**Background**

Primary schools and families want a small robot that children aged six and up can program from a tablet. It is a two-wheeled robot that balances while it drives, shows expressions on a dot face, speaks and shows coloured light. We make small plastic and electronic goods on our own lines and tooling, and buy motors, cells and loudspeakers. This is a middle-priced product: cost matters, but not ahead of sturdiness. We plan 20,000 a year.

**Goals**

- Drive upright, and also lying on its back. A hand may change the posture.
- Reach 0.5 m/s on a level floor, climb a 5° ramp, and regain balance after a nudge of 15°.
- Repeat a coded 1 m move within 5 mm.
- Show a face of at least 200 dots. With the face off, the front is plain white.
- Be understood when speaking from 5 m away in a classroom.
- Play for 2 hours on a charge, and recharge within 4 hours.

**Constraints**

- At most 155 mm wide, 95 mm deep and 180 mm high, standing. At most 600 g.
- Dry indoor floors, with joints up to 1.5 mm high, in both postures.
- Children's hands: 100 N down on the top, 50 N inward on a side, 30 N sideways on a wheel's rim.
- Charging at 5 V, 1 A, through a micro USB B plug, which must also fit while the robot lies on its back, or through our dock, whose two contacts touch the underside 44 mm apart.
- An existing accessory connects under the front by a magnetic plug with four poles at 2.54 mm pitch. Its contacts are covered when not in use.
- The battery can't be reached without tools, but a repairer can change it.

# The design

**What balancing asks of the wheels**

I plan for 550 g, or 5.4 N, on wheels of 40 mm radius. A 5° ramp takes 5.4 × sin 5° × 0.04 / 2 = 0.009 N·m a wheel, plus rolling drag. The nudge asks more. Without its wheels the body weighs about 500 g, and I estimate its centre of mass 37 mm above the axle. At 15° it pulls with 0.50 × 9.81 × 0.037 × sin 15° = 0.047 N·m, or 0.023 a wheel.

A size 130 motor gives 0.7 mN·m in running. Two gear stages, 44:11 and 48:12, would make 16:1 and leave 0.0007 × 16 × 0.81 = 0.009 N·m, nothing over for the ramp's rolling drag. Three stages, 44:11, 44:12 and 48:12, make 58.7:1. At 90% a stage they give 0.030 N·m running and 0.10 at stall, with the losses of cell, fuse and bridge counted. The wheel turns at 10,500 / 58.7 = 179 rpm, or 0.75 m/s.

**Two motors in a narrow body**

Motors in line along the axle would each take 25 mm of body and 5.5 mm of rear shaft, 61 mm together. Only 34.8 mm lies between the gearbox lids, so the robot would grow from 139.7 to about 166 mm, past the limit of 155. So the motors pass each other, one 10.5 mm ahead of the axle and one 10.5 mm behind. Their flat sides leave 21 − 15.1 = 5.9 mm between them. The right drive is the left one turned half round, and both share every piece.

Each rear shaft carries a twelve-pole magnet over two Hall sensors. That gives 24 × 58.7 = 1,408 counts a wheel turn, or 0.18 mm of travel.

**Lying down without a third wheel**

The side outline is a teardrop with arcs of R41 and R10.5. Its centre line lies 4 mm ahead of the axle, so the tyres stand 2.85 mm out of the flat back through slots. Near the top a 12 mm ball stands out 3.5 mm. Lying down, the robot rests on tyres and ball.

A fixed pad would be simpler. It would carry 4.9 × 37 / 99 = 1.8 N, and always rub on the same spot. The ball spreads that wear and turns freely in every direction. It is polyamide in an acetal socket, held by a retainer that comes off from outside.

**A face that vanishes**

A dark window would hide LEDs, but the front must be plain white. Holes would show when unlit. So the front half of the shell is light-diffusing polycarbonate without holes, 2.5 mm thick and thinned to 1.2 mm over the display. A black grid lies 0.1 mm behind it and gives each LED its own 3 mm cell, which keeps the dots apart.

There are 19 × 13 = 247 dots at 6.4 mm pitch. At 6.7 mm the cells alone would span 18 × 6.7 + 3 = 123.6 mm, and the side panels' plates stand only 123.7 apart.

**Bones under the skin**

Two frame halves of glass-filled polyamide with 2 mm walls, 68.4 mm apart inside, carry drives, main board, face board, shell and belly. The cell is 67 mm long and lies across between them, above the motors. Its capacity of 2.0 Ah × 3.7 V = 7.4 Wh covers 3 W for 2.5 hours.

In ABS the frames would bear about 110 N on the top as a lasting load, 40 N short of the 150 N that I want. Glass-filled polyamide is more than twice as strong and stiff, even after taking up moisture from the air. The glass helps less where the melt rejoins behind a hole, so I count on only 1.5 times: 110 × 1.5 = 165 N. This adds 10 g.

A push of 30 N on the wheel's rim bends the shaft hardest: 30 × 35.5 = 1,065 N·mm. The weakest section is where the two flats for the hub begin, 3 mm apart on a 3.96 mm shaft. Its section modulus is about 4.8 mm³, so the stress is about 220 MPa, against a yield of some 400 MPa for drawn free-cutting steel. Two sintered bushes, 17.2 mm apart, take 62 N each.

**Gears and their housings**

The motor pinion is hobbed brass, pressed on a knurl. The first and last gears are acetal and the middle one polyamide, so unlike materials run together. Case and lid are glass-filled polyamide, which stays stiff around bushes and pins. In each of them one side of the mould forms all the bearing seats, and so fixes the centre distances.

**Making 20,000 a year**

At this volume moulds pay for all the plastic pieces. The shell parts along the nose, and each half draws square to its own flank, without slides. Side panels, belly, cap bezels, cap discs and speaker inserts are ABS. Tyres are pressed from natural rubber, and stretched over a ridge on the rim. Bosses are sized for one thread-forming screw, 2.2 × 6.5, which makes up 56 of the 62 screws. The others are M2, for motors and wheels.

Motors, magnets, bushes, pins, ball, cell, speakers, switch, accessory socket and screws are bought.

**Power and leads**

The USB socket stands upright in the belly, so its mouth is free when the robot lies on its back. Dock contacts sit beside it, with heads that don't stand out of the surface. A diode for each inlet keeps one from feeding the other. The charger takes 0.75 A of the 1 A. The rest runs the controller and a charge sign, so the light rings stay dark while charging.

A resettable fuse in each motor's feed holds 0.5 A and trips at 1 A, below the 1.3 A of a stalled motor. All leads plug in at the main board's edges, behind the back shell. None crosses a moving joint, because the lit side caps stand still.

**Putting it together, and taking it apart**

Each drive is built on its lid, closed, and screwed to its frame half. The halves are joined, then come main board, cell, face, belly, wheels and side panels. The front shell is screwed on from behind, then the back shell by six screws. Last, the speaker inserts snap over the panels' top screws. The balance angle, about 5° back, is calibrated on each robot.

The back shell alone bares every plug on the main board. The cell comes out through a door behind the left wheel, so the front shell, left panel and wheel must come off too. That is slow, but it keeps children out.

**Check against the brief**

- Size: met, at 139.7 × 85 × 163 mm over caps and tyres, within 155 × 95 × 180.
- Mass: not shown yet. The 550 g is my plan, only 50 g under the limit of 600, so I must add up the pieces' masses and weigh a sample before release.
- Both postures: met lying down; upright, the balance control is to be tested. The robot can't rise by itself. Holding the body level takes about 0.18 N·m, and tyres with a friction of 0.8 pass on 0.8 × 5.4 × 0.04 = 0.17.
- Speed: met with 3.7 V at the motors, at 0.75 m/s for the 0.5 asked. With the cell at 3.0 V it is open: about 0.55 leaves little reserve for balancing. I must try that on a nearly empty cell, and choose a reduction smaller than 58.7:1 if it falls short.
- Ramp: met, with 0.030 N·m for 0.009 and rolling drag.
- Nudge: the torque suffices; the control is to be tested.
- Repeating 1 m within 5 mm: to be tested. Backlash between the teeth costs about 0.45 mm on reversing, and bearing play and slip add to it.
- Face: met for the dots, 247 against at least 200, and without holes. A plain white front is still open. Evenness of the light, and whether the black grid stays unseen behind the thin wall, are to be tested.
- Speech at 5 m: to be tested. The speakers are rated at 2 W, but 3.7 V into 4 ohm gives at most 3.7² / 8 = 1.7 W each.
- Play time: met by calculation, at 2.5 hours for the required 2. The converter that feeds the lights from the cell is only calculated so far.
- Charging: met by calculation. 2.0 / 0.75 = 2.7 hours, and a little over 3 with the taper, of the 4 allowed.
- Floor joints, up to 1.5 mm: met for clearance; crossing them is to be tested in both postures. The USB collar swings at 38.1 mm from the axle and clears the floor by 1.9 mm; lying down, the ball's retainer clears it by 2.5. Pitched 21° forward of the body's own upright, the front shell touches.
- 100 N on the top: to be tested, and the weakest point. I estimate that the frames bear about 165 N as a lasting load, which covers the usual margin of 1.5. A frame that breaks under a child's hand can bare sharp edges, so before release a sample must hold 1.5 × 100 = 150 N as a lasting load.
- 50 N on a side: to be tested.
- 30 N on a wheel: met for the shaft; hub and housing are to be tested.
- USB, dock and accessory: met, with contacts 44 mm apart, a four-pole socket at 2.54 mm and a soft cover.
- Battery: met, behind screws and a door.
- Cost: not costed. Moulds, bought parts and assembly must be priced for 20,000 a year before release.
- Wi-Fi: to be tested. I tune the aerial on the first samples, inside the closed shell, by its matching parts on the main board.

design.py (build123d, millimetres) builds the pieces and their assembly, and ends with product, the parts list, where each made piece names the folder of its shop programs. Its other words: bodies: what moves as one, the first standing still; joins: how the copies of a body hold; joints: a tree, each at 0 in the pose drawn; holds_by: the pair that keeps a setting, or hand, or load; stops: copies that meet at the end of a range; couples: gears, screws, belts and cables; followers: pushed along until they touch; rolls: how it runs on the floor; cables: drawn only; order: each copy with the way it comes from, and how far; show: about six seconds of the product at work; slack: loose by nature, but captive; along: threaded on before the wire is fixed; yearly: how many are made in a year; spec: the ratings, loads, sizes and flows of such a product; drives: what moves each axis; balances: it walks, flies, swims or balances. Part 1 of 2:

FILE: design.py
"""A teardrop that balances on two wheels, with a dot face, two speakers and two light rings."""
import math

from build123d import *

# Side view used for most pieces: X toward the back, Y up the body, Z outward along the axle, which is the origin.

LEAN = 5  # the body balances leaning back
DRAFT, LONG_DRAFT = 1, 0.6
GAP = 0.15  # seam between outer pieces

# Screws: one thread-forming size for all plastics
SCREW_D, SCREW_L, SCREW_HEAD_D, SCREW_HEAD_H = 2.2, 6.5, 4.2, 1.8
PILOT, PILOT_DEPTH, CLEAR, COUNTERBORE, BOSS_D, BOSS_L = 1.7, 6.3, 2.4, 4.6, 4.8, 7.5
HARD_PILOT = 1.85  # in polycarbonate and in glass-filled polyamide

# Shell: a front and a back half, with a seam along the nose
WIDTH, SHELL_WALL, RIM_R = 127.7, 2.5, 1.5
LOW_R, TOP_R = 41, 10.5
MID_X, LOW_Y, TOP_Y = -4, 0, 112.5  # the teardrop's centre line lies ahead of the axle
FRONT_END, REAR_END = -45, 52  # where the shell ends, in degrees from straight down
FLANK = math.degrees(math.asin((LOW_R - TOP_R) / (TOP_Y - LOW_Y)))
LAP_T, LAP_L = 1.1, 1.7  # the front half's tongue under the seam
SCREEN_T, SCREEN_RAMP = 1.2, 4  # the wall over the display, and the length in which it thickens again below
SLOT_IN, SLOT_OUT, SLOT_TOP = 37.3, 50, 24  # tyre slots in the back
KEY_AT, KEY_D, KEY_PLAY = (0, 70), 9, 0.4  # on the back
RIB_T, SADDLE_SPAN, SADDLE_DEPTH = 1.2, (-7, 18), 9.5  # two ribs rest on the frames' edges and keep the front clear of the tyres
LEDGE_L, FRONT_LEDGES, BACK_LEDGES = 6, [14], [15, 65]  # ribs on which the panels' lips bear
# Seats of the shell's screws, as height up the flank and depth under it
NOSE_SEAT, FRONT_FOOT_SEAT, BACK_TOP_SEAT, BACK_FOOT_SEAT = (110.4, 7.5), (-12, 13), (90.5, 10), (-20, 12)
FOOT_SCREW_Z, EAR_T, TUBE_D, TUBE_FLOOR = 55, 2, 7.4, 1.8

# Ball
BALL_AT, BALL_D, BALL_SUNK, BALL_PLAY = (0, 97.5), 12, 2.5, 0.15
BALL_SCREWS = [(-12, 0), (12, 0)]
BALL_PLATE, BALL_WALL, RETAINER_SUNK, RETAINER_CUP_D = (33, 17), 1.5, 0.7, 7
RETAINER_SCREW_Z = -1.1
BALL_PEGS, BALL_PEG_D = [(-7.3, -5.6), (7.3, 5.6)], 2.2

# Side panel
PANEL_WALL, LIP_DEPTH, LIP_WALL = 2, 4.5, 1.6
FOOT_R = 37  # about the cap's middle
EAR_SIZE, EAR_END_Z = (8, 5), -12  # the ear at the foot's front, over its two gussets
INSERT_Y, INSERT_R, INSERT_TOP_R, INSERT_T = 73, 16, 4.2, 1.5
GRILLE_RINGS, GRILLE_PITCH, GRILLE_D = 6, 2, 1
CATCHES = [(-15.6, -1), (40.5, 1)]  # the insert's hooks: height over the grille's middle, and the way they point
CATCH_DEPTH, CATCH_W, CATCH_T, CATCH_BARB, CATCH_NOSE = 9.5, 6, 1.1, 0.55, 2.6
CATCH_LEAD = 0.6  # the back of each nose slopes, and so passes the speaker's rim while the hook is bent
CATCH_BACKS = [(0.15, 0.15), (-0.2, 0.3)]  # how far each barb's back lies below its ledge, at root and tip
PANEL_SCREW_Z, POST_END_Z, POST_D = -3.6, -5, 6.5
CLIP_AT, CLIP_SLOT, CLIP_END_Z = (-20, 55), 0.8, -8  # grips the cores of the speaker's and the light ring's leads

# Speaker
SPEAKER_D, SPEAKER_RIM, SPEAKER_H, SEAT_Z, SOUND_D = 28, 1.5, 6, -3.1, 24.6
GASKET_T, FOAM_SQUEEZE = 1.5, 1 / 3
SPEAKER_Z = SEAT_Z - GASKET_T * (1 - FOAM_SQUEEZE)
CLAMP_R, CLAMP_ANGLE, CLAMP_H, CLAMP_T = 19, 65, 4, 1.5
CLAMP_Z = SPEAKER_Z - SPEAKER_RIM

# Side cap
CAP_AT, CAP_R, CAP_H, CAP_ROUND, CAP_SUNK = (-1, 1.5), 33.5, 4.7, 6.5, 0.5
RING_R, RING_IN_R, RING_PLAY, DOME_H, CAP_WALL = 28.2, 25.6, 0.2, 6, 1.4
LEDGE_R, LEDGE_T, RING_FLANGE_R = 27, 1.2, 21
DISC_BOSS_R, DISC_BOSS_Z, DISC_SCREW_Z = 13, -2.5, -4
RING_BOARD_R, RING_LED_R, RING_LEDS, RING_SCREWS = 26, 23, 8, [(-15, -8.5), (15, -8.5)]

# Wheel
FITTED_R, TYRE_W, TYRE_ROUND, TRACK = 40, 10, 2, 87
RIM_OUT_R, RIM_WALL, WEB_T, HUB_FACE = 36.5, 1.8, 1.8, 5.3
RIDGE_W, RIDGE_H, TYRE_SEAT, TYRE_STRETCH = 3, 1.2, 2.5, 0.5  # the tyre is stretched onto two seats, with a ridge between them
WHEEL_R = FITTED_R - TYRE_STRETCH  # the tyre as moulded; on its rim it grows to the fitted radius, 1.2 clear of the shell
WINDOWS, WINDOW_D, WINDOW_R, WINDOW_ANGLE = 5, 21, 21.5, 225
SPOKE_RIB_T, SPOKE_RIB_Z = 1.1, -3
HUB_D, HUB_GRIP, HUB_LEAD, HUB_END = 9, 10, 3, 1.8
HUB_PRESS, HUB_FLAT_PRESS = 0.02, 0.06  # on the shaft's round and across its two flats

# Frame
FRAME_IN, FRAME_WALL = 34.2, 2
FRAME_MID, FRAME_OUT = FRAME_IN + FRAME_WALL / 2, FRAME_IN + FRAME_WALL
TOP_POST, LOW_POST = (-6.5, 99), (5.5, 56)
POST_ENDS = [(TOP_POST, PILOT_DEPTH + 1.2), (LOW_POST, FRAME_WALL)]  # each is cored out up to this far from its end
SPINE_T, SPINE_H, GUSSET_H = 1.4, 8, 16
FRAME_FOOT = -27.5
FRAME_WAIST, FRAME_HEEL, FRAME_TOE = (-6.5, 6, 28.8), (14, FRAME_FOOT + 6.5, 6.5), (-16, FRAME_FOOT + 6.5, 6.5)  # circles of the outline
NECK_R, NOSE_EAR_W, FRAME_SCREW_Z = 1.4, 6, 33
SPACERS, SPACER_D, SPIGOT_D, SPIGOT_H, SPACER_SCREW_Z = [(-25, -6), (7.5, -19.5), (-6, 69)], 7.6, 5, 1.5, 3.3
CELL_AT, CELL_D, CELL_L, BAY_D, CRADLE_L, CRADLE_WALL = (-4, 44.5), 18.5, 67, 19, 12, 1.3
PAD_D, PAD_T = 14, 2.5
PAD_SEAT = CELL_L / 2 + PAD_T * (1 - FOAM_SQUEEZE)
DOOR_ANGLE, DOOR_T, DOOR_EAR, DOOR_EAR_T = 125, 1.2, 14.5, 2
DOOR_TAB_W, DOOR_TAB_T, DOOR_NECK, DOOR_LAP, DOOR_LAND = 6, 1.2, 11, 2, (11, 16)
CELL_LEAD_R = 8.2  # the lead leaves the cell's left end, and passes between door and bay

# Belly
BELLY_R, BELLY_HALF, BELLY_WALL, BELLY_ENDS = 37, 37.3, 1.8, (-50, 50)
BELLY_SCREW_YS, BELLY_SEAT_T = (-1, 16), 1.5
PORT_HALF, PORT_EDGE, PORT_T = 27, -8.5, 1.6
NOTCH_W, NOTCH_FREE, NOTCH_UNDER, NOTCH_Z = 12, 3, 1.5, -33  # lets a nail in behind the port cover's edge and under it
PORT_PEGS, PORT_PEG_D, PORT_PEG_TOP, PORT_BARB = [(-20, -16), (20, -16)], 3, -26.5, 0.4
PORT_HEAD_T, PORT_PLAY = 1.2, 0.2  # each peg ends in a flat arrowhead, with room past its barbs
PORT_LAND, PORT_LEAD = 1, 5  # the pegs' holes narrow by so many degrees a side to a short land
TURRET_AT, TURRET_POCKET, TURRET_BODY, TURRET_TOP, TURRET_PITCH = (0, -16.5), (22, 8), (14, 4.4), -25, 2.54
CONTACTS, CONTACT_Z = [(-22, 4), (22, 4)], -35.2
CONTACT_D, CONTACT_L, CONTACT_HEAD_D, CONTACT_HEAD_H = 2.5, 8.5, 5, 1.2
USB_AT, COLLAR, COLLAR_Z = (13, -3), (10.9, 5.8), -37.6
USB_WINDOW, USB_H = (8.5, 3.4), 8.1  # for an upright micro USB B socket, whose plug is free while the robot lies on its back
INLET_SIZE, INLET_SCREWS, INLET_PLUG_AT = (52, 16), [(2, 3), (21.5, -4.5)], (-12, -3)  # the belly board
INLET_Z = COLLAR_Z + USB_H + 0.1

# Gearbox: Z = 0 where lid and case meet
MODULE, SHIFT, BACKLASH = 0.5, 0.3, 0.05
MOTOR_TEETH, PINION_TEETH, FIRST_TEETH, SECOND_TEETH, OUTPUT_TEETH = 11, 12, 44, 44, 48
RATIO = FIRST_TEETH / MOTOR_TEETH * SECOND_TEETH * OUTPUT_TEETH / PINION_TEETH**2
BOX_ROOM, BOX_FLOOR, BOX_WALL, GEAR_ROOM = 13.2, 1.8, 1.5, 0.9
BOX_H = BOX_ROOM + BOX_FLOOR
BOX_SCREWS = [(16.5, 4), (-15, -8), (-17.5, 24.5)]  # the first two also take the frame's screws
FIRST_Z, FIRST_W, SECOND_Z, SECOND_W, OUTPUT_Z, OUTPUT_W = 0.5, 2.8, 3.8, 3.5, 7.8, 5
FIRST_L, SECOND_L, END_PLAY = 7, 9, 0.2
PINION_Z, PINION_L = 0.3, 3.5
PIN_D, PIN_L, PIN_Z, PIN_BOSS_D = 2, 18, -3.3, 4.2
BUSH_D, BUSH_L, BUSH_BOSS_D, BUSH_LIP, BUSH_PRESS = 8, 4, 11.4, 1.2, 0.07
SHAFT_D, SHAFT_PLAY, SHAFT_FLAT, SEAT_D, SEAT_FLAT, JOURNAL_L = 4, 0.04, 1.5, 5, 2.1, 3.6
SHAFT_TAP, SHAFT_DRILL = 5, 7
SPLIT_X = FRAME_IN - BOX_H
SHAFT_Z = END_PLAY - JOURNAL_L
SHAFT_L = TRACK / 2 - TYRE_W / 2 + HUB_GRIP - SPLIT_X - SHAFT_Z
SEAT_END, SHAFT_BREAK = BOX_ROOM - END_PLAY - SHAFT_Z, 0.3
SEAT_FLAT_Z, HUB_FLAT_Z = OUTPUT_Z - SHAFT_Z, SHAFT_L - HUB_GRIP - 0.2  # where the flats begin
GEAR_PLAY = 0.04  # of the cluster gears on their pins

# Motor, size 130
MOTOR_AT, MOTOR_D, MOTOR_FLATS, MOTOR_L = (10.5, 19), 20.1, 15.1, 25
MOTOR_SHAFT_D, MOTOR_KNURL_D, MOTOR_NOSE, MOTOR_TAIL, MOTOR_BOSS_D = 2, 2.04, 6.5, 5.5, 6.1
MOTOR_HOLES, MOTOR_TABS = [(0, -6), (0, 6)], [(0, -7), (0, 7)]
MOTOR_RPM, MOTOR_STALL, MOTOR_RUNNING, STAGE_EFFICIENCY = 10500, 0.0037, 0.0007, 0.9
CELL_VOLTS, MOTOR_STALL_AMPS, MOTOR_IDLE_AMPS, FEED_OHMS = 3.7, 1.9, 0.15, 0.94  # the feed: twice 0.2 of cell, fuse and latch, 0.28 of bridge, 0.26 of resettable fuse
MAGNET_D, MAGNET_T, MAGNET_GAP, MAGNET_BORE = 12, 2, 2.8, 2.05

# Boards and face: heights along a flank count from the foot of its flat
BOARD_T, MAIN_T = 1, 1.6
MAIN_SIZE, MAIN_AT, MAIN_DEPTH = (79, 52), 60, 13.2
MAIN_HOLES = [(x, y) for x in (-FRAME_MID, FRAME_MID) for y in (-22, 22)]
COLUMNS, ROWS, DOT_D = 19, 13, 3  # the thin wall widens each dot to about 3.5
DOT_PITCH = 6.4  # 6.7 would not let 19 columns pass between the panels
FACE_SIZE, FACE_AT, GRID_T = (120.8, 84), 65.4, 3
GRID_DEPTH = SCREEN_T + 0.1
GRID_FLOOR = 1  # under the screws' heads
FACE_DEPTH = GRID_DEPTH + GRID_T + BOARD_T
FACE_HOLES = [(x, y * DOT_PITCH) for x in (-FRAME_MID, FRAME_MID) for y in (-4.5, 3.5)]
GRID_PEGS, GRID_PEG_D = [(x * DOT_PITCH, y * DOT_PITCH) for x in (-7.5, 7.5) for y in (-5.5, 5.5)], 2
ENCODER_SIZE, ENCODER_DROP = (17.6, 29), 4.5
# Sockets on the main board, by where their mouths stand along its edges; its X points to the robot's right
DRIVE_PLUG_X, TURRET_PLUG_X, CHARGE_PLUG_X, FACE_PLUG_X = 22.5, -6.5, 6.5, -24
CELL_PLUG_Y, RING_PLUG_Y, SPEAKER_PLUG_Y = -8.7, 3.7, 14
CELL_PEG_AT, CELL_PEG_D = (2 - FRAME_IN, CELL_PLUG_Y), 3  # the peg of a Micro-Fit 3.0 socket, beside the frame's wall
POWER_PITCH, FINE_PITCH, CELL_PITCH = 2, 1.25, 3  # JST PH, Molex PicoBlade and Molex Micro-Fit plugs
FACE_PLUG_Y, RING_PLUG_AT = 18, (0, 4)
SWITCH_H, SWITCH_BODY_H, PLUNGER_D, SWITCH_TRAVEL = 5, 3.5, 3.5, 0.25

UP = (Align.CENTER, Align.CENTER, Align.MIN)


def polar(radius, angle, centre=(0, 0)):
    return (centre[0] + radius * math.cos(math.radians(angle)), centre[1] + radius * math.sin(math.radians(angle)))


def below(radius, angle):
    """A point so many degrees behind straight down from the axle."""
    return polar(radius, angle - 90)


def centres(teeth, pinion=PINION_TEETH):
    return MODULE * (pinion + teeth) / 2


def bearing(a, b):
    return math.degrees(math.atan2(b[1] - a[1], b[0] - a[0]))


FIRST_AT = (MOTOR_AT[0] - centres(FIRST_TEETH, MOTOR_TEETH), MOTOR_AT[1])
_reach, _last = math.hypot(*FIRST_AT), centres(OUTPUT_TEETH)
SECOND_AT = polar(_last, bearing((0, 0), FIRST_AT) + math.degrees(math.acos((_reach**2 + _last**2 - centres(SECOND_TEETH) ** 2) / (2 * _reach * _last))))
GRILLE_AT = (MID_X, INSERT_Y)
CLAMP_SCREWS = [polar(CLAMP_R, CLAMP_ANGLE + turn, GRILLE_AT) for turn in (0, 180)]
DOOR_SCREW = polar(DOOR_EAR, DOOR_ANGLE, CELL_AT)
DISC_BOSSES = [polar(DISC_BOSS_R, angle) for angle in (30, 150, 270)]
BELLY_SCREWS = [(side * FRAME_SCREW_Z, y) for side in (-1, 1) for y in BELLY_SCREW_YS]

# The shell's flanks in the side view: x across the robot, y up the flank, z out of it
BACK = Plane((*polar(LOW_R, FLANK, (MID_X, LOW_Y)), 0), x_dir=(0, 0, -1), z_dir=(*polar(1, FLANK), 0))
FACE = Plane((*polar(LOW_R, 180 - FLANK, (MID_X, LOW_Y)), 0), x_dir=(0, 0, 1), z_dir=(*polar(1, 180 - FLANK), 0))


def in_flank(flank, z, at, depth):
    """A place so far along the axle, up a flank and under its face; its own z points out of the flank."""
    return flank * Pos(flank.x_dir.Z * z, at, -depth)


def nose_seat(side=1):
    return in_flank(FACE, side * FRAME_MID, *NOSE_SEAT)


def front_foot_seat(side=1):
    return in_flank(FACE, side * FOOT_SCREW_Z, *FRONT_FOOT_SEAT)


def back_seats(side=1):
    """Two on a frame, then one on a panel."""
    return [in_flank(BACK, side * z, *seat) for z, seat in ((FRAME_SCREW_Z, BACK_TOP_SEAT), (FRAME_SCREW_Z, BACK_FOOT_SEAT), (FOOT_SCREW_Z, BACK_FOOT_SEAT))]


def slope(length, angle=DRAFT):
    return abs(length) * math.tan(math.radians(angle))


def cone(d, root, tip, draft=DRAFT, mode=Mode.ADD):
    """A round boss from height root to tip, where it is d across; it widens toward the root by its draft."""
    radii = [d / 2 + slope(tip - root, draft), d / 2][:: 1 if tip > root else -1]
    with Locations((0, 0, min(root, tip))):
        if draft:
            Cone(*radii, abs(tip - root), align=UP, mode=mode)
        else:
            Cylinder(d / 2, abs(tip - root), align=UP, mode=mode)


def bore(d, mouth, floor, draft=0, lead=0):
    """A cored hole, d across at its floor, with a lead-in chamfer at its mouth."""
    cone(d, mouth, floor, draft, Mode.SUBTRACT)
    if lead:
        cone(d, mouth, mouth + math.copysign(lead, floor - mouth), 45, Mode.SUBTRACT)


def belt(circles, z=0, grow=0):
    """The face that a belt round these circles (x, y, radius; anticlockwise) encloses."""
    circles = [((x, y), r + grow) for x, y, r in circles]
    following = circles[1:] + circles[:1]
    normals = [bearing(a, b) - math.degrees(math.acos((r - s) / math.dist(a, b))) for (a, r), (b, s) in zip(circles, following)]
    edges = []
    for k, ((a, r), (b, s)) in enumerate(zip(circles, following)):
        start, end = normals[k - 1], normals[k]
        arc = [(*polar(r, angle, a), z) for angle in (start, start + (end - start) % 360 / 2, end)]
        edges += [Edge.make_three_point_arc(*arc), Edge.make_line(arc[2], (*polar(s, end, b), z))]
    return Face(Wire(edges))


def teardrop(inset, z=0):
    return belt([(MID_X, LOW_Y, LOW_R), (MID_X, TOP_Y, TOP_R)], z, -inset)


def frame_outline(z=0, grow=0):
    """Up the back from the heel, by a lug for the back shell's screw, to a neck under the nose, and down the front."""
    lug = in_flank(BACK, 0, BACK_FOOT_SEAT[0], BACK_FOOT_SEAT[1] + BOSS_D / 2 + 0.3).position
    neck = in_flank(FACE, 0, NOSE_SEAT[0] - COUNTERBORE / 2 - NECK_R - 0.4, NOSE_SEAT[1] + NECK_R + 0.1).position
    return belt([FRAME_HEEL, (lug.X, lug.Y, BOSS_D / 2), (neck.X, neck.Y, NECK_R), FRAME_WAIST, FRAME_TOE], z, grow)


def insert_outline(grow, z=0):
    return belt([(*GRILLE_AT, INSERT_R), (MID_X, TOP_Y, INSERT_TOP_R)], z, grow)


def wedge(start, end, z=0, inset=0, reach=70):
    """A triangle under the axle between two angles, its two sides moved in by inset."""
    tip = below(inset / math.sin(math.radians(end - start) / 2), (start + end) / 2)
    return Face(Wire.make_polygon([(*tip, z), (*polar(reach, start - 90, tip), z), (*polar(reach, end - 90, tip), z)]))


def tip_radius(teeth):
    return MODULE * (teeth / 2 + 1 + (SHIFT if teeth <= PINION_TEETH else -SHIFT))


def gear_outline(teeth, z=0):
    """Involute teeth of 20 degrees, one on +X; pinions are shifted out and wheels in."""
    shift, pitch, tip = SHIFT if teeth <= PINION_TEETH else -SHIFT, MODULE * teeth / 2, tip_radius(teeth)
    base, root = pitch * math.cos(math.radians(20)), tip - 2.25 * MODULE
    involute = lambda r: math.tan(math.acos(base / r)) - math.acos(base / r)
    thick = MODULE * (math.pi / 2 + 2 * shift * math.tan(math.radians(20))) - BACKLASH
    half = lambda r: math.degrees(thick / 2 / pitch + involute(pitch) - involute(max(r, base)))
    start, edges = max(base, root), []
    flank = [start, (start + tip) / 2, tip]
    for k in range(teeth):
        at = lambda r, side, n=k: (*polar(r, 360 * n / teeth + side * half(r)), z)
        edges += [Edge.make_three_point_arc(*(at(r, side) for r in flank)) for side in (-1, 1)]
        edges += [Edge.make_line(at(tip, -1), at(tip, 1)), Edge.make_line(at(root, 1), at(root, -1, k + 1))]
        if start > root:
            edges += [Edge.make_line(at(root, side), at(start, side)) for side in (-1, 1)]
    return Face(Wire(edges))


def d_outline(d, flat, z=0):
    """A shaft's section with its flat toward +Y."""
    x = math.sqrt(d * d / 4 - flat * flat)
    return Face(Wire([Edge.make_three_point_arc((-x, flat, z), (0, -d / 2, z), (x, flat, z)), Edge.make_line((x, flat, z), (-x, flat, z))]))


# ---------------------------------------------------------------- outside

def shell_sector(end, reach=200):
    """The side view's share of one half: from the nose's seam round to its lower end."""
    side = math.copysign(1, end)
    seam = MID_X + side * GAP / 2
    return Face(Wire.make_polygon([(0, 0), below(reach, end), (side * reach, reach), (seam, reach), (seam, TOP_Y / 2)][:: int(side)]))


def shell_wall(end):
    with BuildPart() as wall:
        extrude(teardrop(0), WIDTH / 2, both=True)
        ends = wall.faces().sort_by(Axis.Z)
        fillet(ends[0].edges() + ends[-1].edges(), RIM_R)
        extrude(teardrop(SHELL_WALL), WIDTH / 2, both=True, mode=Mode.SUBTRACT)
        extrude(shell_sector(end), WIDTH / 2, both=True, mode=Mode.INTERSECT)
    return wall.part


def shell_lap(grow=0):
    """The tongue under the seam."""
    root = FACE.to_local_coords(Vector(MID_X, TOP_Y + TOP_R - SHELL_WALL))
    with BuildPart() as lap:
        with BuildSketch(FACE.offset(root.Z + 0.5)):
            with Locations((0, root.Y + LAP_T / 2 - grow)):
                Rectangle(WIDTH - 2 * (LIP_DEPTH + 0.5 - grow), LAP_T + 4 * grow)
        extrude(amount=-0.5 - LAP_L - grow, taper=DRAFT)
    return lap.part


def screen_recess():
    """The room that the display takes out of the front wall."""
    size, ramp = [side + 2 * GAP for side in FACE_SIZE], SHELL_WALL - SCREEN_T
    with BuildPart() as recess:
        with BuildSketch(FACE.offset(-SCREEN_T)):
            with Locations((0, FACE_AT)):
                Rectangle(*size)
        with BuildSketch(FACE.offset(-SHELL_WALL)):
            with Locations((0, FACE_AT - (SCREEN_RAMP - ramp / 2) / 2)):
                Rectangle(size[0] + 2 * ramp, size[1] + SCREEN_RAMP + ramp / 2)
        loft(ruled=True)
    return recess.part


def ledges(flank, heights):
    """Short ribs on which the panels' lips bear, tapered to lead them in."""
    with BuildPart() as ribs:
        with BuildSketch(flank.offset(-SHELL_WALL)):
            with Locations(*[(side * (WIDTH / 2 - LIP_DEPTH - LEDGE_L / 2), at) for side in (-1, 1) for at in heights]):
                Rectangle(LEDGE_L, RIB_T + 0.3)
        extrude(amount=-GAP - LIP_WALL, taper=3)
    return ribs.part


def front_fittings():
    """The saddle ribs and the four bosses inside the front half."""
    with BuildPart() as fittings:
        with BuildSketch(FACE.offset(-SADDLE_DEPTH)):
            with Locations(*[(side * FRAME_MID, sum(SADDLE_SPAN) / 2) for side in (-1, 1)]):
                Rectangle(RIB_T, SADDLE_SPAN[1] - SADDLE_SPAN[0])
        extrude(amount=SADDLE_DEPTH, taper=-LONG_DRAFT)
        extrude(frame_outline(grow=0.05), WIDTH / 2, both=True, mode=Mode.SUBTRACT)
        with Locations(*[seat(side) for seat in (nose_seat, front_foot_seat) for side in (-1, 1)]):
            cone(BOSS_D, FRONT_FOOT_SEAT[1], 0)
        extrude(teardrop(SCREEN_T - 0.2), WIDTH / 2, both=True, mode=Mode.INTERSECT)
    return fittings.part


def make_shell():
    # The front half, in a light-diffusing white. The blue dots shine through its unbroken wall, which is thinned over the light grid.
    with BuildPart() as shell:
        add(shell_wall(FRONT_END))
        add(screen_recess(), mode=Mode.SUBTRACT)
        add([shell_lap(), ledges(FACE, FRONT_LEDGES), front_fittings()])
        for seat, depth in ((nose_seat, NOSE_SEAT[1] - SHELL_WALL + 0.2), (front_foot_seat, BOSS_L)):
            with Locations(seat(-1), seat(1)):
                bore(HARD_PILOT, 0, depth, lead=0.3)
    return shell.part


def make_back_shell():
    # Its screws lie deep in six tubes
    seats, depth = back_seats(-1) + back_seats(1), BACK_FOOT_SEAT[1]
    with BuildPart() as tubes:
        with Locations(*seats):
            cone(TUBE_D, depth, 0)
        extrude(teardrop(SHELL_WALL / 2), WIDTH / 2, both=True, mode=Mode.INTERSECT)
    with BuildPart() as shell:
        add(shell_wall(REAR_END))
        add(shell_lap(GAP), mode=Mode.SUBTRACT)
        add([tubes.part, ledges(BACK, BACK_LEDGES)])
        with Locations(*seats):
            bore(COUNTERBORE, depth, TUBE_FLOOR, DRAFT)
            bore(CLEAR, depth, 0)
        with BuildSketch(BACK.offset(-LOW_R / 2)):
            with Locations(*[(side * (SLOT_IN + SLOT_OUT) / 2, SLOT_TOP - LOW_R) for side in (-1, 1)]):
                RectangleRounded(SLOT_OUT - SLOT_IN - slope(LOW_R / 2, LONG_DRAFT), 2 * LOW_R, 2)
        extrude(amount=LOW_R / 2 + 1, taper=-LONG_DRAFT, mode=Mode.SUBTRACT)
        with BuildSketch(BACK):
            with Locations(KEY_AT):
                Circle(KEY_D / 2 + 0.3)
            with Locations(BALL_AT):
                Circle(BALL_D / 2 + 0.5)
                with Locations(*BALL_SCREWS):
                    Circle(RETAINER_CUP_D / 2 + GAP)
                with Locations(*BALL_PEGS):
                    Circle(BALL_PEG_D / 2 + 0.1)
        extrude(amount=-SHELL_WALL, taper=DRAFT, mode=Mode.SUBTRACT)
        with BuildSketch(BACK):
            with Locations(BALL_AT):
                SlotOverall(*(size + 2 * GAP for size in BALL_PLATE))
        extrude(amount=-RETAINER_SUNK, mode=Mode.SUBTRACT)
    return shell.part


def panel_seats():
    """The seats of the two screws in the left panel's foot, at the front and at the back."""
    return [Pos(0, 0, -WIDTH / 2) * seat for seat in (front_foot_seat(), back_seats()[2])]


def foot_plane(seat, z):
    """A level of the panel, with its origin over a seat and its x along the screw, toward the panel's middle."""
    return Plane((seat.position.X, seat.position.Y, z), -Plane(seat).z_dir, (0, 0, 1))


def panel_feet():
    """A gusseted ear that is screwed to the front shell, and a block that takes the back shell's screw."""
    front, back = panel_seats()
    height, lean = -PANEL_WALL - EAR_END_Z, slope(front.position.Z - EAR_END_Z, LONG_DRAFT)
    with BuildPart() as feet:
        for seat, (width, length) in ((front, EAR_SIZE), (back, (BOSS_D, BOSS_L))):
            with BuildSketch(foot_plane(seat, EAR_END_Z)):
                with Locations((lean, 0)):
                    Rectangle(length, width, align=(Align.MIN, Align.CENTER))
            extrude(amount=height, taper=-LONG_DRAFT)
        with BuildSketch(foot_plane(front, EAR_END_Z)):
            with Locations((EAR_T - lean, 0)):
                Rectangle(EAR_SIZE[1], EAR_SIZE[0] - 2 * RIB_T, align=(Align.MIN, Align.CENTER))
        extrude(amount=height, taper=LONG_DRAFT, mode=Mode.SUBTRACT)
        with Locations(front):
            bore(CLEAR, 1, -EAR_T - 1)
        with Locations(back):
            bore(PILOT, 0.05, -PILOT_DEPTH, lead=0.35)
    return feet.part


def make_left_panel():
    edge, lean = SHELL_WALL + GAP, slope(LIP_DEPTH)
    with BuildPart() as notch:
        loft([wedge(FRONT_END - 0.3, REAR_END + 5), wedge(FRONT_END - 0.3, REAR_END + 5, -LIP_DEPTH, -lean)], ruled=True)
        with Locations(CAP_AT):
            cone(2 * (FOOT_R - lean), 0, -LIP_DEPTH, DRAFT, Mode.SUBTRACT)
    with BuildPart() as hollow:
        extrude(teardrop(edge + LIP_WALL, -PANEL_WALL), -LIP_DEPTH)
        with BuildSketch(Plane.XY.offset(-PANEL_WALL)):
            add(wedge(FRONT_END - 3, REAR_END + 5))
            with Locations(CAP_AT):
                Circle(FOOT_R - LIP_WALL, mode=Mode.SUBTRACT)
        extrude(amount=-LIP_DEPTH, mode=Mode.SUBTRACT)
    with BuildPart() as panel:
        loft([teardrop(edge), teardrop(edge + lean, -LIP_DEPTH)], ruled=True)
        add([notch.part, hollow.part], mode=Mode.SUBTRACT)
        with Locations(in_flank(FACE, (FACE_SIZE[0] - WIDTH) / 2 + GAP, FACE_AT, SHELL_WALL)):
            Box(LIP_DEPTH, FACE_SIZE[1] + 2, 2 * FACE_DEPTH, align=(Align.MAX, Align.CENTER, Align.CENTER), mode=Mode.SUBTRACT)  # room for the light grid
        add(panel_feet())
        # Seat of the speaker insert
        extrude(insert_outline(1.4, -PANEL_WALL), SEAT_Z + PANEL_WALL)
        extrude(insert_outline(GAP), -INSERT_T, mode=Mode.SUBTRACT)
        for y, way in CATCHES:
            with BuildSketch(Plane.XY.offset(SEAT_Z + 0.5)):
                with Locations((MID_X, INSERT_Y + y + way * 0.75)):
                    Rectangle(CATCH_W + 1, 1.5)
            extrude(amount=-CATCH_DEPTH - SEAT_Z - 0.5, taper=LONG_DRAFT)
            with Locations((MID_X, INSERT_Y + y - way * 0.9, 0)):
                Box(CATCH_W + 0.6, 1.8, -2 * SEAT_Z, mode=Mode.SUBTRACT)
        # Speaker seat
        with Locations(GRILLE_AT):
            bore(SOUND_D, 0, SEAT_Z)
            with Locations((0, 0, SPEAKER_Z - 1.3)), PolarLocations(SPEAKER_D / 2 + GAP + 0.6, 3, 100):
                Box(1.2, 4, SEAT_Z - SPEAKER_Z + 1.8, align=UP)
        with Locations(*CLAMP_SCREWS):
            cone(BOSS_D, -PANEL_WALL, CLAMP_Z - CLAMP_H + CLAMP_T)
            bore(PILOT, CLAMP_Z - CLAMP_H + CLAMP_T, CLAMP_Z - CLAMP_H + SCREW_L + 0.6, lead=0.3)
        with BuildSketch(Plane.XY.offset(-PANEL_WALL)):
            with Locations(CLIP_AT), GridLocations(CLIP_SLOT + 1.1, 1, 2, 1):
                Rectangle(1.2, 4)
        extrude(amount=CLIP_END_Z + PANEL_WALL, taper=LONG_DRAFT)
        # Sockets for the frame's posts
        with Locations(TOP_POST, LOW_POST):
            cone(POST_D + 2.6, -PANEL_WALL, POST_END_Z - 1.5)
            bore(POST_D + 0.2, POST_END_Z - 1.5, POST_END_Z, DRAFT, 0.4)
        with Locations(LOW_POST):
            bore(POST_D + 0.1, POST_END_Z, -PANEL_WALL, DRAFT)
        with Locations(TOP_POST):
            bore(COUNTERBORE, 0, PANEL_SCREW_Z, DRAFT)
            bore(CLEAR, 0, POST_END_Z)
        # Seat of the cap
        with Locations(CAP_AT):
            cone(2 * (CAP_R + 0.8), -PANEL_WALL, -PANEL_WALL - CAP_SUNK, 0)
            bore(2 * (CAP_R + GAP), 0, -CAP_SUNK)
            with Locations(*DISC_BOSSES):
                cone(BOSS_D + 3.2, -PANEL_WALL, DISC_SCREW_Z)
                bore(BOSS_D + 0.3, -CAP_SUNK, DISC_BOSS_Z, DRAFT, 0.3)
                bore(CLEAR, 0, DISC_SCREW_Z)
            with Locations(*RING_SCREWS):
                cone(BOSS_D, -PANEL_WALL, -6.5)
                bore(PILOT, -CAP_SUNK, -6.5, lead=0.3)
        with BuildSketch():
            with Locations((CAP_AT[0], CAP_AT[1] + 5)):
                RectangleRounded(12, 20, 2)
        extrude(amount=-PANEL_WALL - CAP_SUNK, mode=Mode.SUBTRACT)
        with BuildSketch(foot_plane(panel_seats()[1], 0)):  # cores out the foot's block
            with Locations((BOSS_L / 2, 0)):
                RectangleRounded(BOSS_L - 3, BOSS_D - 2.6, 0.5)
        extrude(amount=FOOT_SCREW_Z - WIDTH / 2 + BOSS_D / 2, taper=DRAFT, mode=Mode.SUBTRACT)
    return panel.part


def make_right_panel():
    with BuildPart() as panel:
        add(make_left_panel())
        mirror(about=Plane.YZ, mode=Mode.REPLACE)
    return panel.part


def make_speaker_insert():
    with BuildPart() as insert:
        extrude(belt([(0, 0, INSERT_R), (0, TOP_Y - INSERT_Y, INSERT_TOP_R)]), -INSERT_T)
        with BuildSketch():
            Circle(GRILLE_D / 2)
            for ring in range(1, GRILLE_RINGS + 1):
                with PolarLocations(ring * GRILLE_PITCH, 6 * ring, 90 + 5 * (ring == GRILLE_RINGS)):
                    Circle(GRILLE_D / 2)
        extrude(amount=-INSERT_T, mode=Mode.SUBTRACT)
        # The lower barb is square; the upper one slopes, so a pick draws the top out, and the insert then tilts free
        for (y, way), (root, tip) in zip(CATCHES, CATCH_BACKS):
            with BuildSketch(Plane.XY.offset(-INSERT_T)):
                with Locations((0, y - way * CATCH_T / 2)):
                    Rectangle(CATCH_W, CATCH_T)
            extrude(amount=INSERT_T - CATCH_DEPTH - CATCH_NOSE, taper=LONG_DRAFT)
            nose = Plane((0, y, -CATCH_DEPTH), (0, way, 0), (way, 0, 0))
            with BuildSketch(nose):
                Polygon((-0.4, -root), (-0.4, -CATCH_NOSE), (-0.15, -CATCH_NOSE), (CATCH_BARB, -tip - 0.3), (CATCH_BARB, -tip), align=None)
            extrude(amount=CATCH_W / 2 - 0.3, both=True)
            with BuildSketch(nose):
                Polygon((-CATCH_T, 0), (-CATCH_T, -CATCH_NOSE), (CATCH_LEAD - CATCH_T, -CATCH_NOSE), align=None)
            extrude(amount=CATCH_W / 2, both=True, mode=Mode.SUBTRACT)
    return insert.part


def make_speaker_gasket():
    with BuildPart() as gasket:
        Cylinder(SPEAKER_D / 2, GASKET_T, align=UP)
        bore(SOUND_D, 0, GASKET_T)
    return gasket.part


def make_speaker_clamp():
    # Presses the speaker's rim into its gasket
    with BuildPart() as clamp:
        with BuildSketch(Plane.XY.offset(-CLAMP_H)):
            SlotCenterToCenter(2 * CLAMP_R, 6)
            Circle(SPEAKER_D / 2 - 0.2)
        extrude(amount=CLAMP_T)
        cone(SPEAKER_D - 0.8, CLAMP_T - CLAMP_H, 0)
        bore(SPEAKER_D - 4, 0, -CLAMP_H, DRAFT)
        with Locations((-CLAMP_R, 0), (CLAMP_R, 0)):
            bore(CLEAR, 0, -CLAMP_H)
    return clamp.part


def make_cap_bezel():
    ledge = CAP_H - CAP_WALL
    with BuildPart() as bezel:
        with BuildSketch(Plane.XZ):
            with BuildLine():
                RadiusArc((RING_R + RING_PLAY, CAP_H), (CAP_R, 0), CAP_ROUND)
                Polyline((CAP_R, 0), (CAP_R, -CAP_SUNK), (CAP_R - CAP_WALL, -CAP_SUNK), (CAP_R - CAP_WALL, -0.2))
                RadiusArc((CAP_R - CAP_WALL, -0.2), (CAP_R - 3, ledge - LEDGE_T), CAP_WALL - CAP_ROUND)
                Polyline((CAP_R - 3, ledge - LEDGE_T), (LEDGE_R, ledge - LEDGE_T), (LEDGE_R, ledge), (RING_R + RING_PLAY, ledge), (RING_R + RING_PLAY, CAP_H))
            make_face()
        revolve(axis=Axis.Z)
    return bezel.part


def make_light_ring():
    # The inner flange lies over the LEDs and leads their light to the band that shows.
    ledge = CAP_H - CAP_WALL
    with BuildPart() as ring:
        with BuildSketch(Plane.XZ) as section:
            Polygon((RING_FLANGE_R, ledge - LEDGE_T), (LEDGE_R - RING_PLAY, ledge - LEDGE_T), (LEDGE_R - RING_PLAY, ledge), (RING_R, ledge), (RING_R, CAP_H),
                    (RING_IN_R, CAP_H), (RING_IN_R, ledge), (RING_FLANGE_R, ledge), align=None)
            fillet(section.vertices().group_by(Axis.Y)[-1], 0.3)
        revolve(axis=Axis.Z)
    return ring.part


def make_cap_disc():
    edge, ledge, land = RING_IN_R - RING_PLAY, CAP_H - CAP_WALL, RING_FLANGE_R + 1
    with BuildPart() as disc:
        with BuildSketch(Plane.XZ):
            with BuildLine():
                TangentArc((0, DOME_H), (edge, CAP_H), tangent=(1, 0))
                Polyline((edge, CAP_H), (edge, ledge), (land, ledge))
                TangentArc((0, DOME_H - 1.7), (land, ledge), tangent=(1, 0))
                Line((0, DOME_H - 1.7), (0, DOME_H))
            make_face()
        revolve(axis=Axis.Z)
        with Locations(*DISC_BOSSES):
            cone(BOSS_D, CAP_H, DISC_BOSS_Z, LONG_DRAFT)
            bore(PILOT, DISC_BOSS_Z, DISC_BOSS_Z + PILOT_DEPTH, lead=0.3)
    return disc.part


def drum(radius, half, mode=Mode.ADD):
    """A cylinder on the axle, for the pieces under it: x along the axle, y toward the back, z up."""
    Cylinder(radius, 2 * half, rotation=(0, 90, 0), mode=mode)


def port_layer(outer, inner, grow):
    """A curved layer of the belly over the port cover's area."""
    with BuildPart() as layer:
        with BuildSketch():
            with Locations((0, PORT_EDGE - 20)):
                RectangleRounded(2 * (PORT_HALF + grow), 40 + 2 * grow, 2 + grow)
        extrude(amount=-2 * BELLY_R)
        drum(outer, BELLY_HALF, Mode.INTERSECT)
        drum(inner, BELLY_HALF, Mode.SUBTRACT)
    return layer.part


def nail_notch(grow=0):
    with BuildPart() as notch:
        with BuildSketch(Plane.XY.offset(NOTCH_Z + grow)):
            with Locations((0, PORT_EDGE + (NOTCH_FREE - NOTCH_UNDER) / 2)):
                RectangleRounded(NOTCH_W + 2 * grow, NOTCH_FREE + NOTCH_UNDER + 2 * grow, 1 + grow)
        extrude(amount=-BELLY_R - NOTCH_Z - 2 * grow, taper=-DRAFT)
    return notch.part


def belly_bosses():
    """The bosses and pads inside the belly, trimmed to its wall."""
    with BuildPart() as bosses:
        with Locations(*BELLY_SCREWS):
            cone(COUNTERBORE + 2.8, -BELLY_R, FRAME_FOOT)
        with Locations(*CONTACTS):
            cone(CONTACT_HEAD_D + 3, -BELLY_R, CONTACT_Z + 1.5)
            cone(CONTACT_D + 2.8, -BELLY_R, CONTACT_Z + 4)
        with Locations(*PORT_PEGS):
            cone(PORT_PEG_D + 2.8, -BELLY_R, PORT_PEG_TOP)
        with Locations(*INLET_SCREWS):
            cone(BOSS_D, -BELLY_R, INLET_Z)
        with BuildSketch(Plane.XY.offset(TURRET_TOP)):
            with Locations(TURRET_AT):
                SlotOverall(*(size + 2.8 for size in TURRET_POCKET))
        extrude(amount=-12, taper=-DRAFT)
        add(nail_notch(BELLY_SEAT_T))
        drum(BELLY_R - 1, BELLY_HALF, Mode.INTERSECT)
    return bosses.part


def make_belly_cover():
    sunk = BELLY_R - PORT_T
    with BuildPart() as belly:
        drum(BELLY_R, BELLY_HALF)
        drum(BELLY_R - BELLY_WALL, BELLY_HALF, Mode.SUBTRACT)
        add(port_layer(BELLY_R - 1, sunk - BELLY_WALL, BELLY_WALL))
        add(belly_bosses())
        extrude(Plane.YZ * wedge(*BELLY_ENDS), BELLY_HALF, both=True, mode=Mode.INTERSECT)
        add([port_layer(BELLY_R + 1, sunk, 0), nail_notch()], mode=Mode.SUBTRACT)
        with BuildSketch(Plane.XY.offset(COLLAR_Z)):
            with Locations(USB_AT):
                RectangleRounded(*COLLAR, 1.8)
        extrude(amount=BELLY_WALL, taper=-3)
        with BuildSketch(Plane.XY.offset(COLLAR_Z)):
            with Locations(USB_AT):
                RectangleRounded(*USB_WINDOW, 0.6)
        extrude(amount=USB_H, taper=-DRAFT, mode=Mode.SUBTRACT)
        with Locations(*INLET_SCREWS):
            bore(PILOT - 0.06, INLET_Z, INLET_Z + MAIN_T - SCREW_L - 0.6, LONG_DRAFT, 0.3)
        with Locations(*BELLY_SCREWS):
            bore(COUNTERBORE, -BELLY_R, FRAME_FOOT - BELLY_SEAT_T, DRAFT)
            bore(CLEAR, -BELLY_R, FRAME_FOOT)
        with Locations(*CONTACTS):
            bore(CONTACT_HEAD_D + 0.3, -BELLY_R, CONTACT_Z)
            bore(CONTACT_D - 0.025, CONTACT_Z, CONTACT_Z + 4, lead=0.3)
        with Locations(*PORT_PEGS):
            bore(PORT_PEG_D + 0.1, -BELLY_R, PORT_PEG_TOP - PORT_LAND, PORT_LEAD)
            bore(PORT_PEG_D + 0.1, PORT_PEG_TOP - PORT_LAND, PORT_PEG_TOP)
        with BuildSketch(Plane.XY.offset(TURRET_TOP - BELLY_SEAT_T)):
            with Locations(TURRET_AT):
                SlotOverall(*TURRET_POCKET)
        extrude(amount=-10, taper=-DRAFT, mode=Mode.SUBTRACT)
        with BuildSketch(Plane.XY.offset(TURRET_TOP)):
            with Locations(TURRET_AT):
                SlotOverall(*(size + 0.2 for size in TURRET_BODY))
        extrude(amount=-BELLY_SEAT_T, mode=Mode.SUBTRACT)
    return belly.part


def make_port_cover():
    # Soft, 80 Shore A; its barbed pegs pull out to bare the turret's socket.
    neck = PORT_PEG_TOP + PORT_PLAY
    with BuildPart() as cover:
        with Locations(*PORT_PEGS):
            cone(PORT_PEG_D, neck + PORT_BARB, neck, 45)
            cone(PORT_PEG_D + 2 * PORT_BARB - 2 * slope(2, 25), neck + PORT_BARB, neck + PORT_BARB + 2, 25)
        with Locations((0, PORT_PEGS[0][1], neck)):
            Box(2 * PORT_HALF, PORT_HEAD_T, PORT_PEG_D, align=UP, mode=Mode.INTERSECT)
        with Locations(*PORT_PEGS):
            cone(PORT_PEG_D, -BELLY_R, neck, 0)
        drum(BELLY_R - 0.5, BELLY_HALF, Mode.INTERSECT)
        add(port_layer(BELLY_R, BELLY_R - PORT_T, -GAP))
        extrude(Plane.YZ * wedge(*BELLY_ENDS), BELLY_HALF, both=True, mode=Mode.INTERSECT)
    return cover.part


def make_dock_contact():
    # The shank is knurled where the belly grips it
    with BuildPart() as stud:
        cone(CONTACT_HEAD_D, -CONTACT_HEAD_H, 0, 0)
        cone(CONTACT_D, 0, CONTACT_L, 0)
        ends = stud.faces().sort_by(Axis.Z)
        fillet(ends[0].edges() + ends[-1].edges(), 0.3)
    return stud.part


def make_ball_socket():
    # Z = 0 on the shell's back
    seat = BALL_D / 2 + BALL_PLAY
    with BuildPart() as socket:
        with Locations((0, 0, -BALL_SUNK)):
            Sphere(seat + BALL_WALL)
        split(bisect_by=Plane.XY.offset(-SHELL_WALL), keep=Keep.BOTTOM)
        with BuildSketch(Plane.XY.offset(-SHELL_WALL)):
            SlotOverall(*BALL_PLATE)
        extrude(amount=-BALL_WALL)
        with Locations(*BALL_SCREWS):
            cone(BOSS_D, -SHELL_WALL, RETAINER_SCREW_Z - SCREW_L - 0.5)
            bore(PILOT, -SHELL_WALL, RETAINER_SCREW_Z - SCREW_L - 0.5, lead=0.3)
        with Locations(*BALL_PEGS):  # the back shell is laid over these
            cone(BALL_PEG_D, -SHELL_WALL, -RETAINER_SUNK - 0.6, 0)
            cone(BALL_PEG_D - 0.8, -RETAINER_SUNK - 0.6, -RETAINER_SUNK - 0.2, 45)
        with Locations((0, 0, -BALL_SUNK)):
            Sphere(seat, mode=Mode.SUBTRACT)
    return socket.part


def make_ball_retainer():
    top = BALL_WALL - RETAINER_SUNK
    with BuildPart() as retainer:
        with BuildSketch(Plane.XY.offset(-RETAINER_SUNK)):
            SlotOverall(*BALL_PLATE)
        extrude(amount=BALL_WALL)
        chamfer(retainer.faces().sort_by(Axis.Z)[-1].edges(), 0.5)
        with Locations(*BALL_SCREWS):
            cone(RETAINER_CUP_D, -RETAINER_SUNK, 0.2 - SHELL_WALL, 0)
            bore(COUNTERBORE, top, RETAINER_SCREW_Z)
            bore(CLEAR, top, -SHELL_WALL)
        with Locations((0, 0, -BALL_SUNK)):
            Sphere(BALL_D / 2 + BALL_PLAY, mode=Mode.SUBTRACT)
        bore(BALL_D - 1.1, top, -RETAINER_SUNK)
    return retainer.part


def make_power_key():
    # Z = 0 on the shell's back. Its flange keeps it in, and its soft stem spares the switch a hard push
    with BuildPart() as key:
        cone(KEY_D, 0, -SHELL_WALL, 0)
        fillet(key.faces().sort_by(Axis.Z)[-1].edges(), 0.5)
        cone(KEY_D + 3, -SHELL_WALL, -SHELL_WALL - 1, 0)
        bore(KEY_D - 2.6, -SHELL_WALL - 1, -1.5, DRAFT)
        cone(PLUNGER_D, -1.5, SWITCH_H + MAIN_T - MAIN_DEPTH + KEY_PLAY)
    return key.part

def make_wheel_hub():
    inner = -TYRE_W / 2
    with BuildPart() as hub:
        with BuildSketch(Plane.XZ):
            lean, web, seat, crest = slope(HUB_FACE), HUB_FACE - WEB_T, RIDGE_W / 2 + TYRE_SEAT, RIM_OUT_R + RIDGE_H
            Polygon((0, HUB_FACE), (0, web), (RIM_OUT_R - RIM_WALL - 2 * lean, web), (RIM_OUT_R - RIM_WALL, inner), (RIM_OUT_R - 0.5, inner), (RIM_OUT_R, -seat),
                    (RIM_OUT_R, -RIDGE_W / 2), (crest - lean, -RIDGE_W / 4), (crest, 0), (crest - lean, RIDGE_W / 4), (RIM_OUT_R, RIDGE_W / 2),
                    (RIM_OUT_R, seat), (RIM_OUT_R - 0.2, HUB_FACE), align=None)
        revolve(axis=Axis.Z)
        with PolarLocations(WINDOW_R, WINDOWS, WINDOW_ANGLE):
            bore(WINDOW_D, HUB_FACE, web)
        with BuildSketch(Plane.XY.offset(web)):
            with PolarLocations((RIM_OUT_R + 2) / 2, WINDOWS, WINDOW_ANGLE + 180 / WINDOWS):
                Rectangle(RIM_OUT_R - 4.4, SPOKE_RIB_T + slope(web - SPOKE_RIB_Z))
        extrude(amount=SPOKE_RIB_Z - web, taper=LONG_DRAFT)
        # The boss grips the shaft by two flats, without play
        seat = inner + HUB_GRIP + HUB_END
        for end in (inner, seat):
            cone(HUB_D - 0.5, web, end)
        with BuildSketch(Plane.XY.offset(inner + HUB_LEAD)) as section:
            Circle((SHAFT_D - SHAFT_PLAY - HUB_PRESS) / 2)
            Rectangle(HUB_D, 2 * SHAFT_FLAT - HUB_FLAT_PRESS, mode=Mode.INTERSECT)
        extrude(section.sketch, HUB_GRIP - HUB_LEAD, mode=Mode.SUBTRACT)
        extrude(section.sketch, -HUB_LEAD, taper=-LONG_DRAFT, mode=Mode.SUBTRACT)
        cone(SHAFT_D - 1.2, inner, inner + 0.8, 45, Mode.SUBTRACT)
        bore(2.2, inner + HUB_GRIP, seat, DRAFT)
    return hub.part


def make_tyre():
    seat = RIM_OUT_R - TYRE_STRETCH
    with BuildPart() as tyre:
        with BuildSketch(Plane.XZ) as section:
            Polygon((seat, -TYRE_W / 2), (WHEEL_R, -TYRE_W / 2), (WHEEL_R, TYRE_W / 2), (seat, TYRE_W / 2), (seat, RIDGE_W / 2),
                    (seat + RIDGE_H, RIDGE_W / 4), (seat + RIDGE_H, -RIDGE_W / 4), (seat, -RIDGE_W / 2), align=None)
            fillet(section.vertices().group_by(Axis.X)[-1], TYRE_ROUND)
        revolve(axis=Axis.Z)
    return tyre.part


# ---------------------------------------------------------------- inside

def frame_sockets():
    """Where the screws of the boards, the back shell and the belly enter the left frame's edges: places whose z points out of the boss."""
    face = [FACE * Pos(x, FACE_AT + y, -FACE_DEPTH) for x, y in FACE_HOLES if x > 0]
    back = [BACK * Pos(x, MAIN_AT + y, -MAIN_DEPTH) for x, y in MAIN_HOLES if x < 0]
    foot = [Plane((y, FRAME_FOOT, FRAME_SCREW_Z), (1, 0, 0), (0, -1, 0)).location for y in BELLY_SCREW_YS]
    return face + back, [seat * Rot(0, 0, 90) for seat in back_seats()[:2]], foot


def frame_spine():
    """A rib on the outside from post to post, rising to a gusset at each."""
    length = math.dist(TOP_POST, LOW_POST)
    along = Plane((*TOP_POST, FRAME_OUT), (*polar(1, bearing(TOP_POST, LOW_POST)), 0), (0, 0, 1))
    with BuildPart() as spine:
        with BuildSketch(along):
            Rectangle(length, SPINE_T, align=(Align.MIN, Align.CENTER))
        extrude(amount=GUSSET_H, taper=LONG_DRAFT)
        with BuildSketch(Plane(along.origin, along.x_dir, -along.y_dir)):
            Polygon((POST_D / 2, GUSSET_H), (14, SPINE_H), (length - 14, SPINE_H), (length - POST_D / 2, GUSSET_H), align=None)
        extrude(amount=SPINE_T, both=True, mode=Mode.SUBTRACT)
    return spine.part


def frame_half():
    """What both frame halves have, as on the left one."""
    boards, shell, foot = frame_sockets()
    post_end = WIDTH / 2 + POST_END_Z
    with BuildPart() as frame:
        extrude(frame_outline(FRAME_IN), FRAME_WALL)
        with Locations(BACK * Pos(0, MAIN_AT, -MAIN_DEPTH)):  # the main board lies on the wall's edge
            Box(MAIN_SIZE[0], MAIN_SIZE[1] + 1, 2 * MAIN_T, align=UP, mode=Mode.SUBTRACT)
        with BuildSketch(Plane.XY.offset(FRAME_IN)):  # ribs
            for a, b in ((CELL_AT, SPACERS[2]), (SPACERS[2], (-6, 80)), (SPACERS[1], (-16, -21)), ((-16, -21), SPACERS[0])):
                with Locations(Pos((Vector(a) + Vector(b)) / 2) * Rot(0, 0, bearing(a, b))):
                    SlotCenterToCenter(math.dist(a, b), SPINE_T)
        extrude(amount=-3)
        with Locations(CELL_AT):
            cone(BAY_D + 0.3 + 2 * CRADLE_WALL, FRAME_IN, FRAME_IN - CRADLE_L, LONG_DRAFT)
        add(frame_spine())
        with BuildSketch(Plane(nose_seat())):  # the ear for the front shell reaches up from the top post
            reach = NOSE_SEAT[0] - FACE.to_local_coords(Vector(TOP_POST)).Y
            Circle(NOSE_EAR_W / 2)
            Rectangle(NOSE_EAR_W, reach, align=(Align.CENTER, Align.MAX))
            Circle(CLEAR / 2, mode=Mode.SUBTRACT)
        extrude(amount=-EAR_T)
        with Locations(*SPACERS):
            cone(SPACER_D, FRAME_IN, 0, LONG_DRAFT)
        for at, solid in POST_ENDS:
            with Locations(at):
                cone(POST_D, FRAME_OUT, post_end)
                bore(3.2, FRAME_IN, post_end - solid, LONG_DRAFT)
        with Locations(TOP_POST):
            bore(HARD_PILOT - 0.06, post_end, post_end - PILOT_DEPTH, LONG_DRAFT, 0.3)
        with Locations(*shell, *foot):
            Box(BOSS_D, FRAME_MID - FRAME_SCREW_Z, BOSS_L, align=(Align.CENTER, Align.MIN, Align.MAX))
        with Locations(*boards, *shell, *foot):
            cone(BOSS_D, 0, -BOSS_L, 0)
            bore(HARD_PILOT, 0, -PILOT_DEPTH, lead=0.3)
        with Locations(CELL_AT):
            bore(BAY_D, FRAME_IN - CRADLE_L, FRAME_IN, LONG_DRAFT, 0.5)
        bore(BUSH_BOSS_D + 0.25, FRAME_IN, FRAME_OUT, lead=0.4)
    return frame.part


def make_left_frame():
    with BuildPart() as frame:
        add(frame_half())
        # The cell slides out through this wall; the notch takes the door's tab.
        with Locations(DOOR_SCREW):
            cone(BOSS_D, FRAME_IN, FRAME_OUT - PILOT_DEPTH)
            bore(HARD_PILOT, FRAME_OUT, FRAME_OUT - PILOT_DEPTH, lead=0.3)
        with BuildSketch(Plane((*CELL_AT, FRAME_OUT), (*polar(-1, DOOR_ANGLE), 0), (0, 0, 1))):  # a land makes up for the notch
            with Locations((DOOR_NECK, 0)):
                RectangleRounded(*DOOR_LAND, 3)
        extrude(amount=DOOR_T, taper=DRAFT)
        with Locations(CELL_AT):
            bore(BAY_D, FRAME_IN, FRAME_MID + BOSS_D / 2)
        for end, reach in ((FRAME_IN - CRADLE_L, DOOR_NECK + DOOR_LAP), (FRAME_OUT + DOOR_T, DOOR_NECK)):
            with BuildSketch(Plane((*CELL_AT, PAD_SEAT), (*polar(-1, DOOR_ANGLE), 0), (0, 0, math.copysign(1, end - PAD_SEAT)))):
                RectangleRounded(reach + GAP, DOOR_TAB_W + 2 * GAP, 0.4, align=(Align.MIN, Align.CENTER))
            extrude(amount=abs(end - PAD_SEAT), taper=-LONG_DRAFT, mode=Mode.SUBTRACT)
        with Locations(*SPACERS):
            bore(COUNTERBORE, FRAME_OUT, SPACER_SCREW_Z, LONG_DRAFT)
            bore(SPIGOT_D + 0.1, 0, SPIGOT_H + 0.1, lead=0.3)
            bore(CLEAR, 0, SPACER_SCREW_Z)
        with Locations(*BOX_SCREWS[:2]):
            bore(CLEAR, FRAME_IN, FRAME_OUT)
    return frame.part


def make_right_frame():
    with BuildPart() as frame:
        add(frame_half())
        with Locations(CELL_AT):
            bore(PAD_D + 0.4, FRAME_IN, PAD_SEAT)
        mirror(about=Plane.YZ, mode=Mode.REPLACE)
        with Locations(*[(-x, y) for x, y in SPACERS]):
            cone(SPIGOT_D - 0.05, 0, -SPIGOT_H)
            bore(COUNTERBORE, FRAME_OUT, PILOT_DEPTH, LONG_DRAFT)
            bore(HARD_PILOT - 0.06, -SPIGOT_H, PILOT_DEPTH - SPIGOT_H, LONG_DRAFT, 0.3)
        with Locations(*BOX_SCREWS[:2]):
            bore(CLEAR, FRAME_IN, FRAME_OUT)
    return frame.part


def make_cell_door():
    # Z = 0 on the frame's outside; the ear lies toward +X and the tab toward -X.
    seat = PAD_SEAT - FRAME_OUT
    with BuildPart() as door:
        cone(PAD_D, seat, DOOR_T, 0)
        extrude(belt([(4, 0, 5), (DOOR_EAR, 0, 3.5)]), DOOR_EAR_T, dir=(0, 0, 1))
        with BuildSketch(Plane.XZ):
            pad, tip, under = -PAD_D / 2 - GAP, -DOOR_NECK - DOOR_LAP, seat - DOOR_TAB_T
            Polygon((0, seat), (0, DOOR_T), (-DOOR_NECK, DOOR_T), (-DOOR_NECK, seat), (tip, seat - 0.05), (tip, under), (pad, under), (pad, seat), align=None)
        extrude(amount=DOOR_TAB_W / 2, both=True)
        with Locations((DOOR_EAR, 0)):
            bore(CLEAR, DOOR_EAR_T, 0)
    return door.part


def box_outline(grow, z=0):
    wheels = [((0, 0), OUTPUT_TEETH), (FIRST_AT, FIRST_TEETH), (SECOND_AT, SECOND_TEETH)]
    circles = [(*at, tip_radius(teeth) + GEAR_ROOM) for at, teeth in wheels]
    return belt([circles[0], (MOTOR_AT[0], MOTOR_AT[1] + 3, 6), *circles[1:]], z, grow)


def make_gearbox_case():
    nose = BOX_ROOM + BUSH_L + BUSH_LIP
    with BuildPart() as case:
        loft([box_outline(BOX_WALL), box_outline(BOX_WALL - slope(BOX_H), BOX_H)], ruled=True)
        with Locations(*BOX_SCREWS):
            cone(BOSS_D, 0, BOX_H)
        loft([box_outline(0), box_outline(-slope(BOX_ROOM), BOX_ROOM)], ruled=True, mode=Mode.SUBTRACT)
        with Locations(*BOX_SCREWS):
            bore(HARD_PILOT, 0, BOX_H / 2, lead=0.3)
            bore(HARD_PILOT, BOX_H, BOX_H / 2, lead=0.3)
        for at, top in ((FIRST_AT, FIRST_Z + FIRST_L + END_PLAY), (SECOND_AT, SECOND_Z + SECOND_L + END_PLAY)):
            with Locations(at):
                cone(PIN_BOSS_D, BOX_ROOM, top)
                bore(PIN_D + 0.1, top, BOX_H, lead=0.3)
        cone(BUSH_BOSS_D, BOX_H, nose)
        bore(BUSH_D - BUSH_PRESS, BOX_ROOM, BOX_ROOM + BUSH_L, lead=0.3)  # sintered bush 4 x 8 x 4
        bore(SHAFT_D + 1, BOX_ROOM, nose)
    return case.part


def make_gearbox_lid():
    with BuildPart() as lid:
        with BuildSketch():
            add(box_outline(BOX_WALL))
            with Locations(*BOX_SCREWS):
                Circle(BOSS_D / 2 + slope(BOX_H))
        extrude(amount=-BOX_FLOOR)
        for at, top in ((FIRST_AT, FIRST_Z - END_PLAY), (SECOND_AT, SECOND_Z - END_PLAY)):
            with Locations(at):
                cone(PIN_BOSS_D, 0, top)
                cone(PIN_BOSS_D, -BOX_FLOOR, PIN_Z - BUSH_LIP)
                bore(PIN_D - 0.02, top, PIN_Z, lead=0.3)
        cone(BUSH_BOSS_D, -BOX_FLOOR, -BUSH_L - BUSH_LIP)
        bore(BUSH_D - BUSH_PRESS, 0, -BUSH_L, lead=0.3)  # sintered bush 4 x 8 x 4
        with Locations(*BOX_SCREWS):
            bore(CLEAR, 0, -BOX_FLOOR)
        with Locations(MOTOR_AT):
            bore(MOTOR_BOSS_D + 0.1, -BOX_FLOOR, 0, lead=0.3)  # front of a 130 motor
            with Locations(*MOTOR_HOLES):
                bore(2.2, 0, -BOX_FLOOR)
    return lid.part


def make_motor_pinion():
    with BuildPart() as pinion:
        extrude(gear_outline(MOTOR_TEETH), PINION_L, dir=(0, 0, 1))
        bore(MOTOR_SHAFT_D, PINION_L, 0, lead=0.2)
    return pinion.part
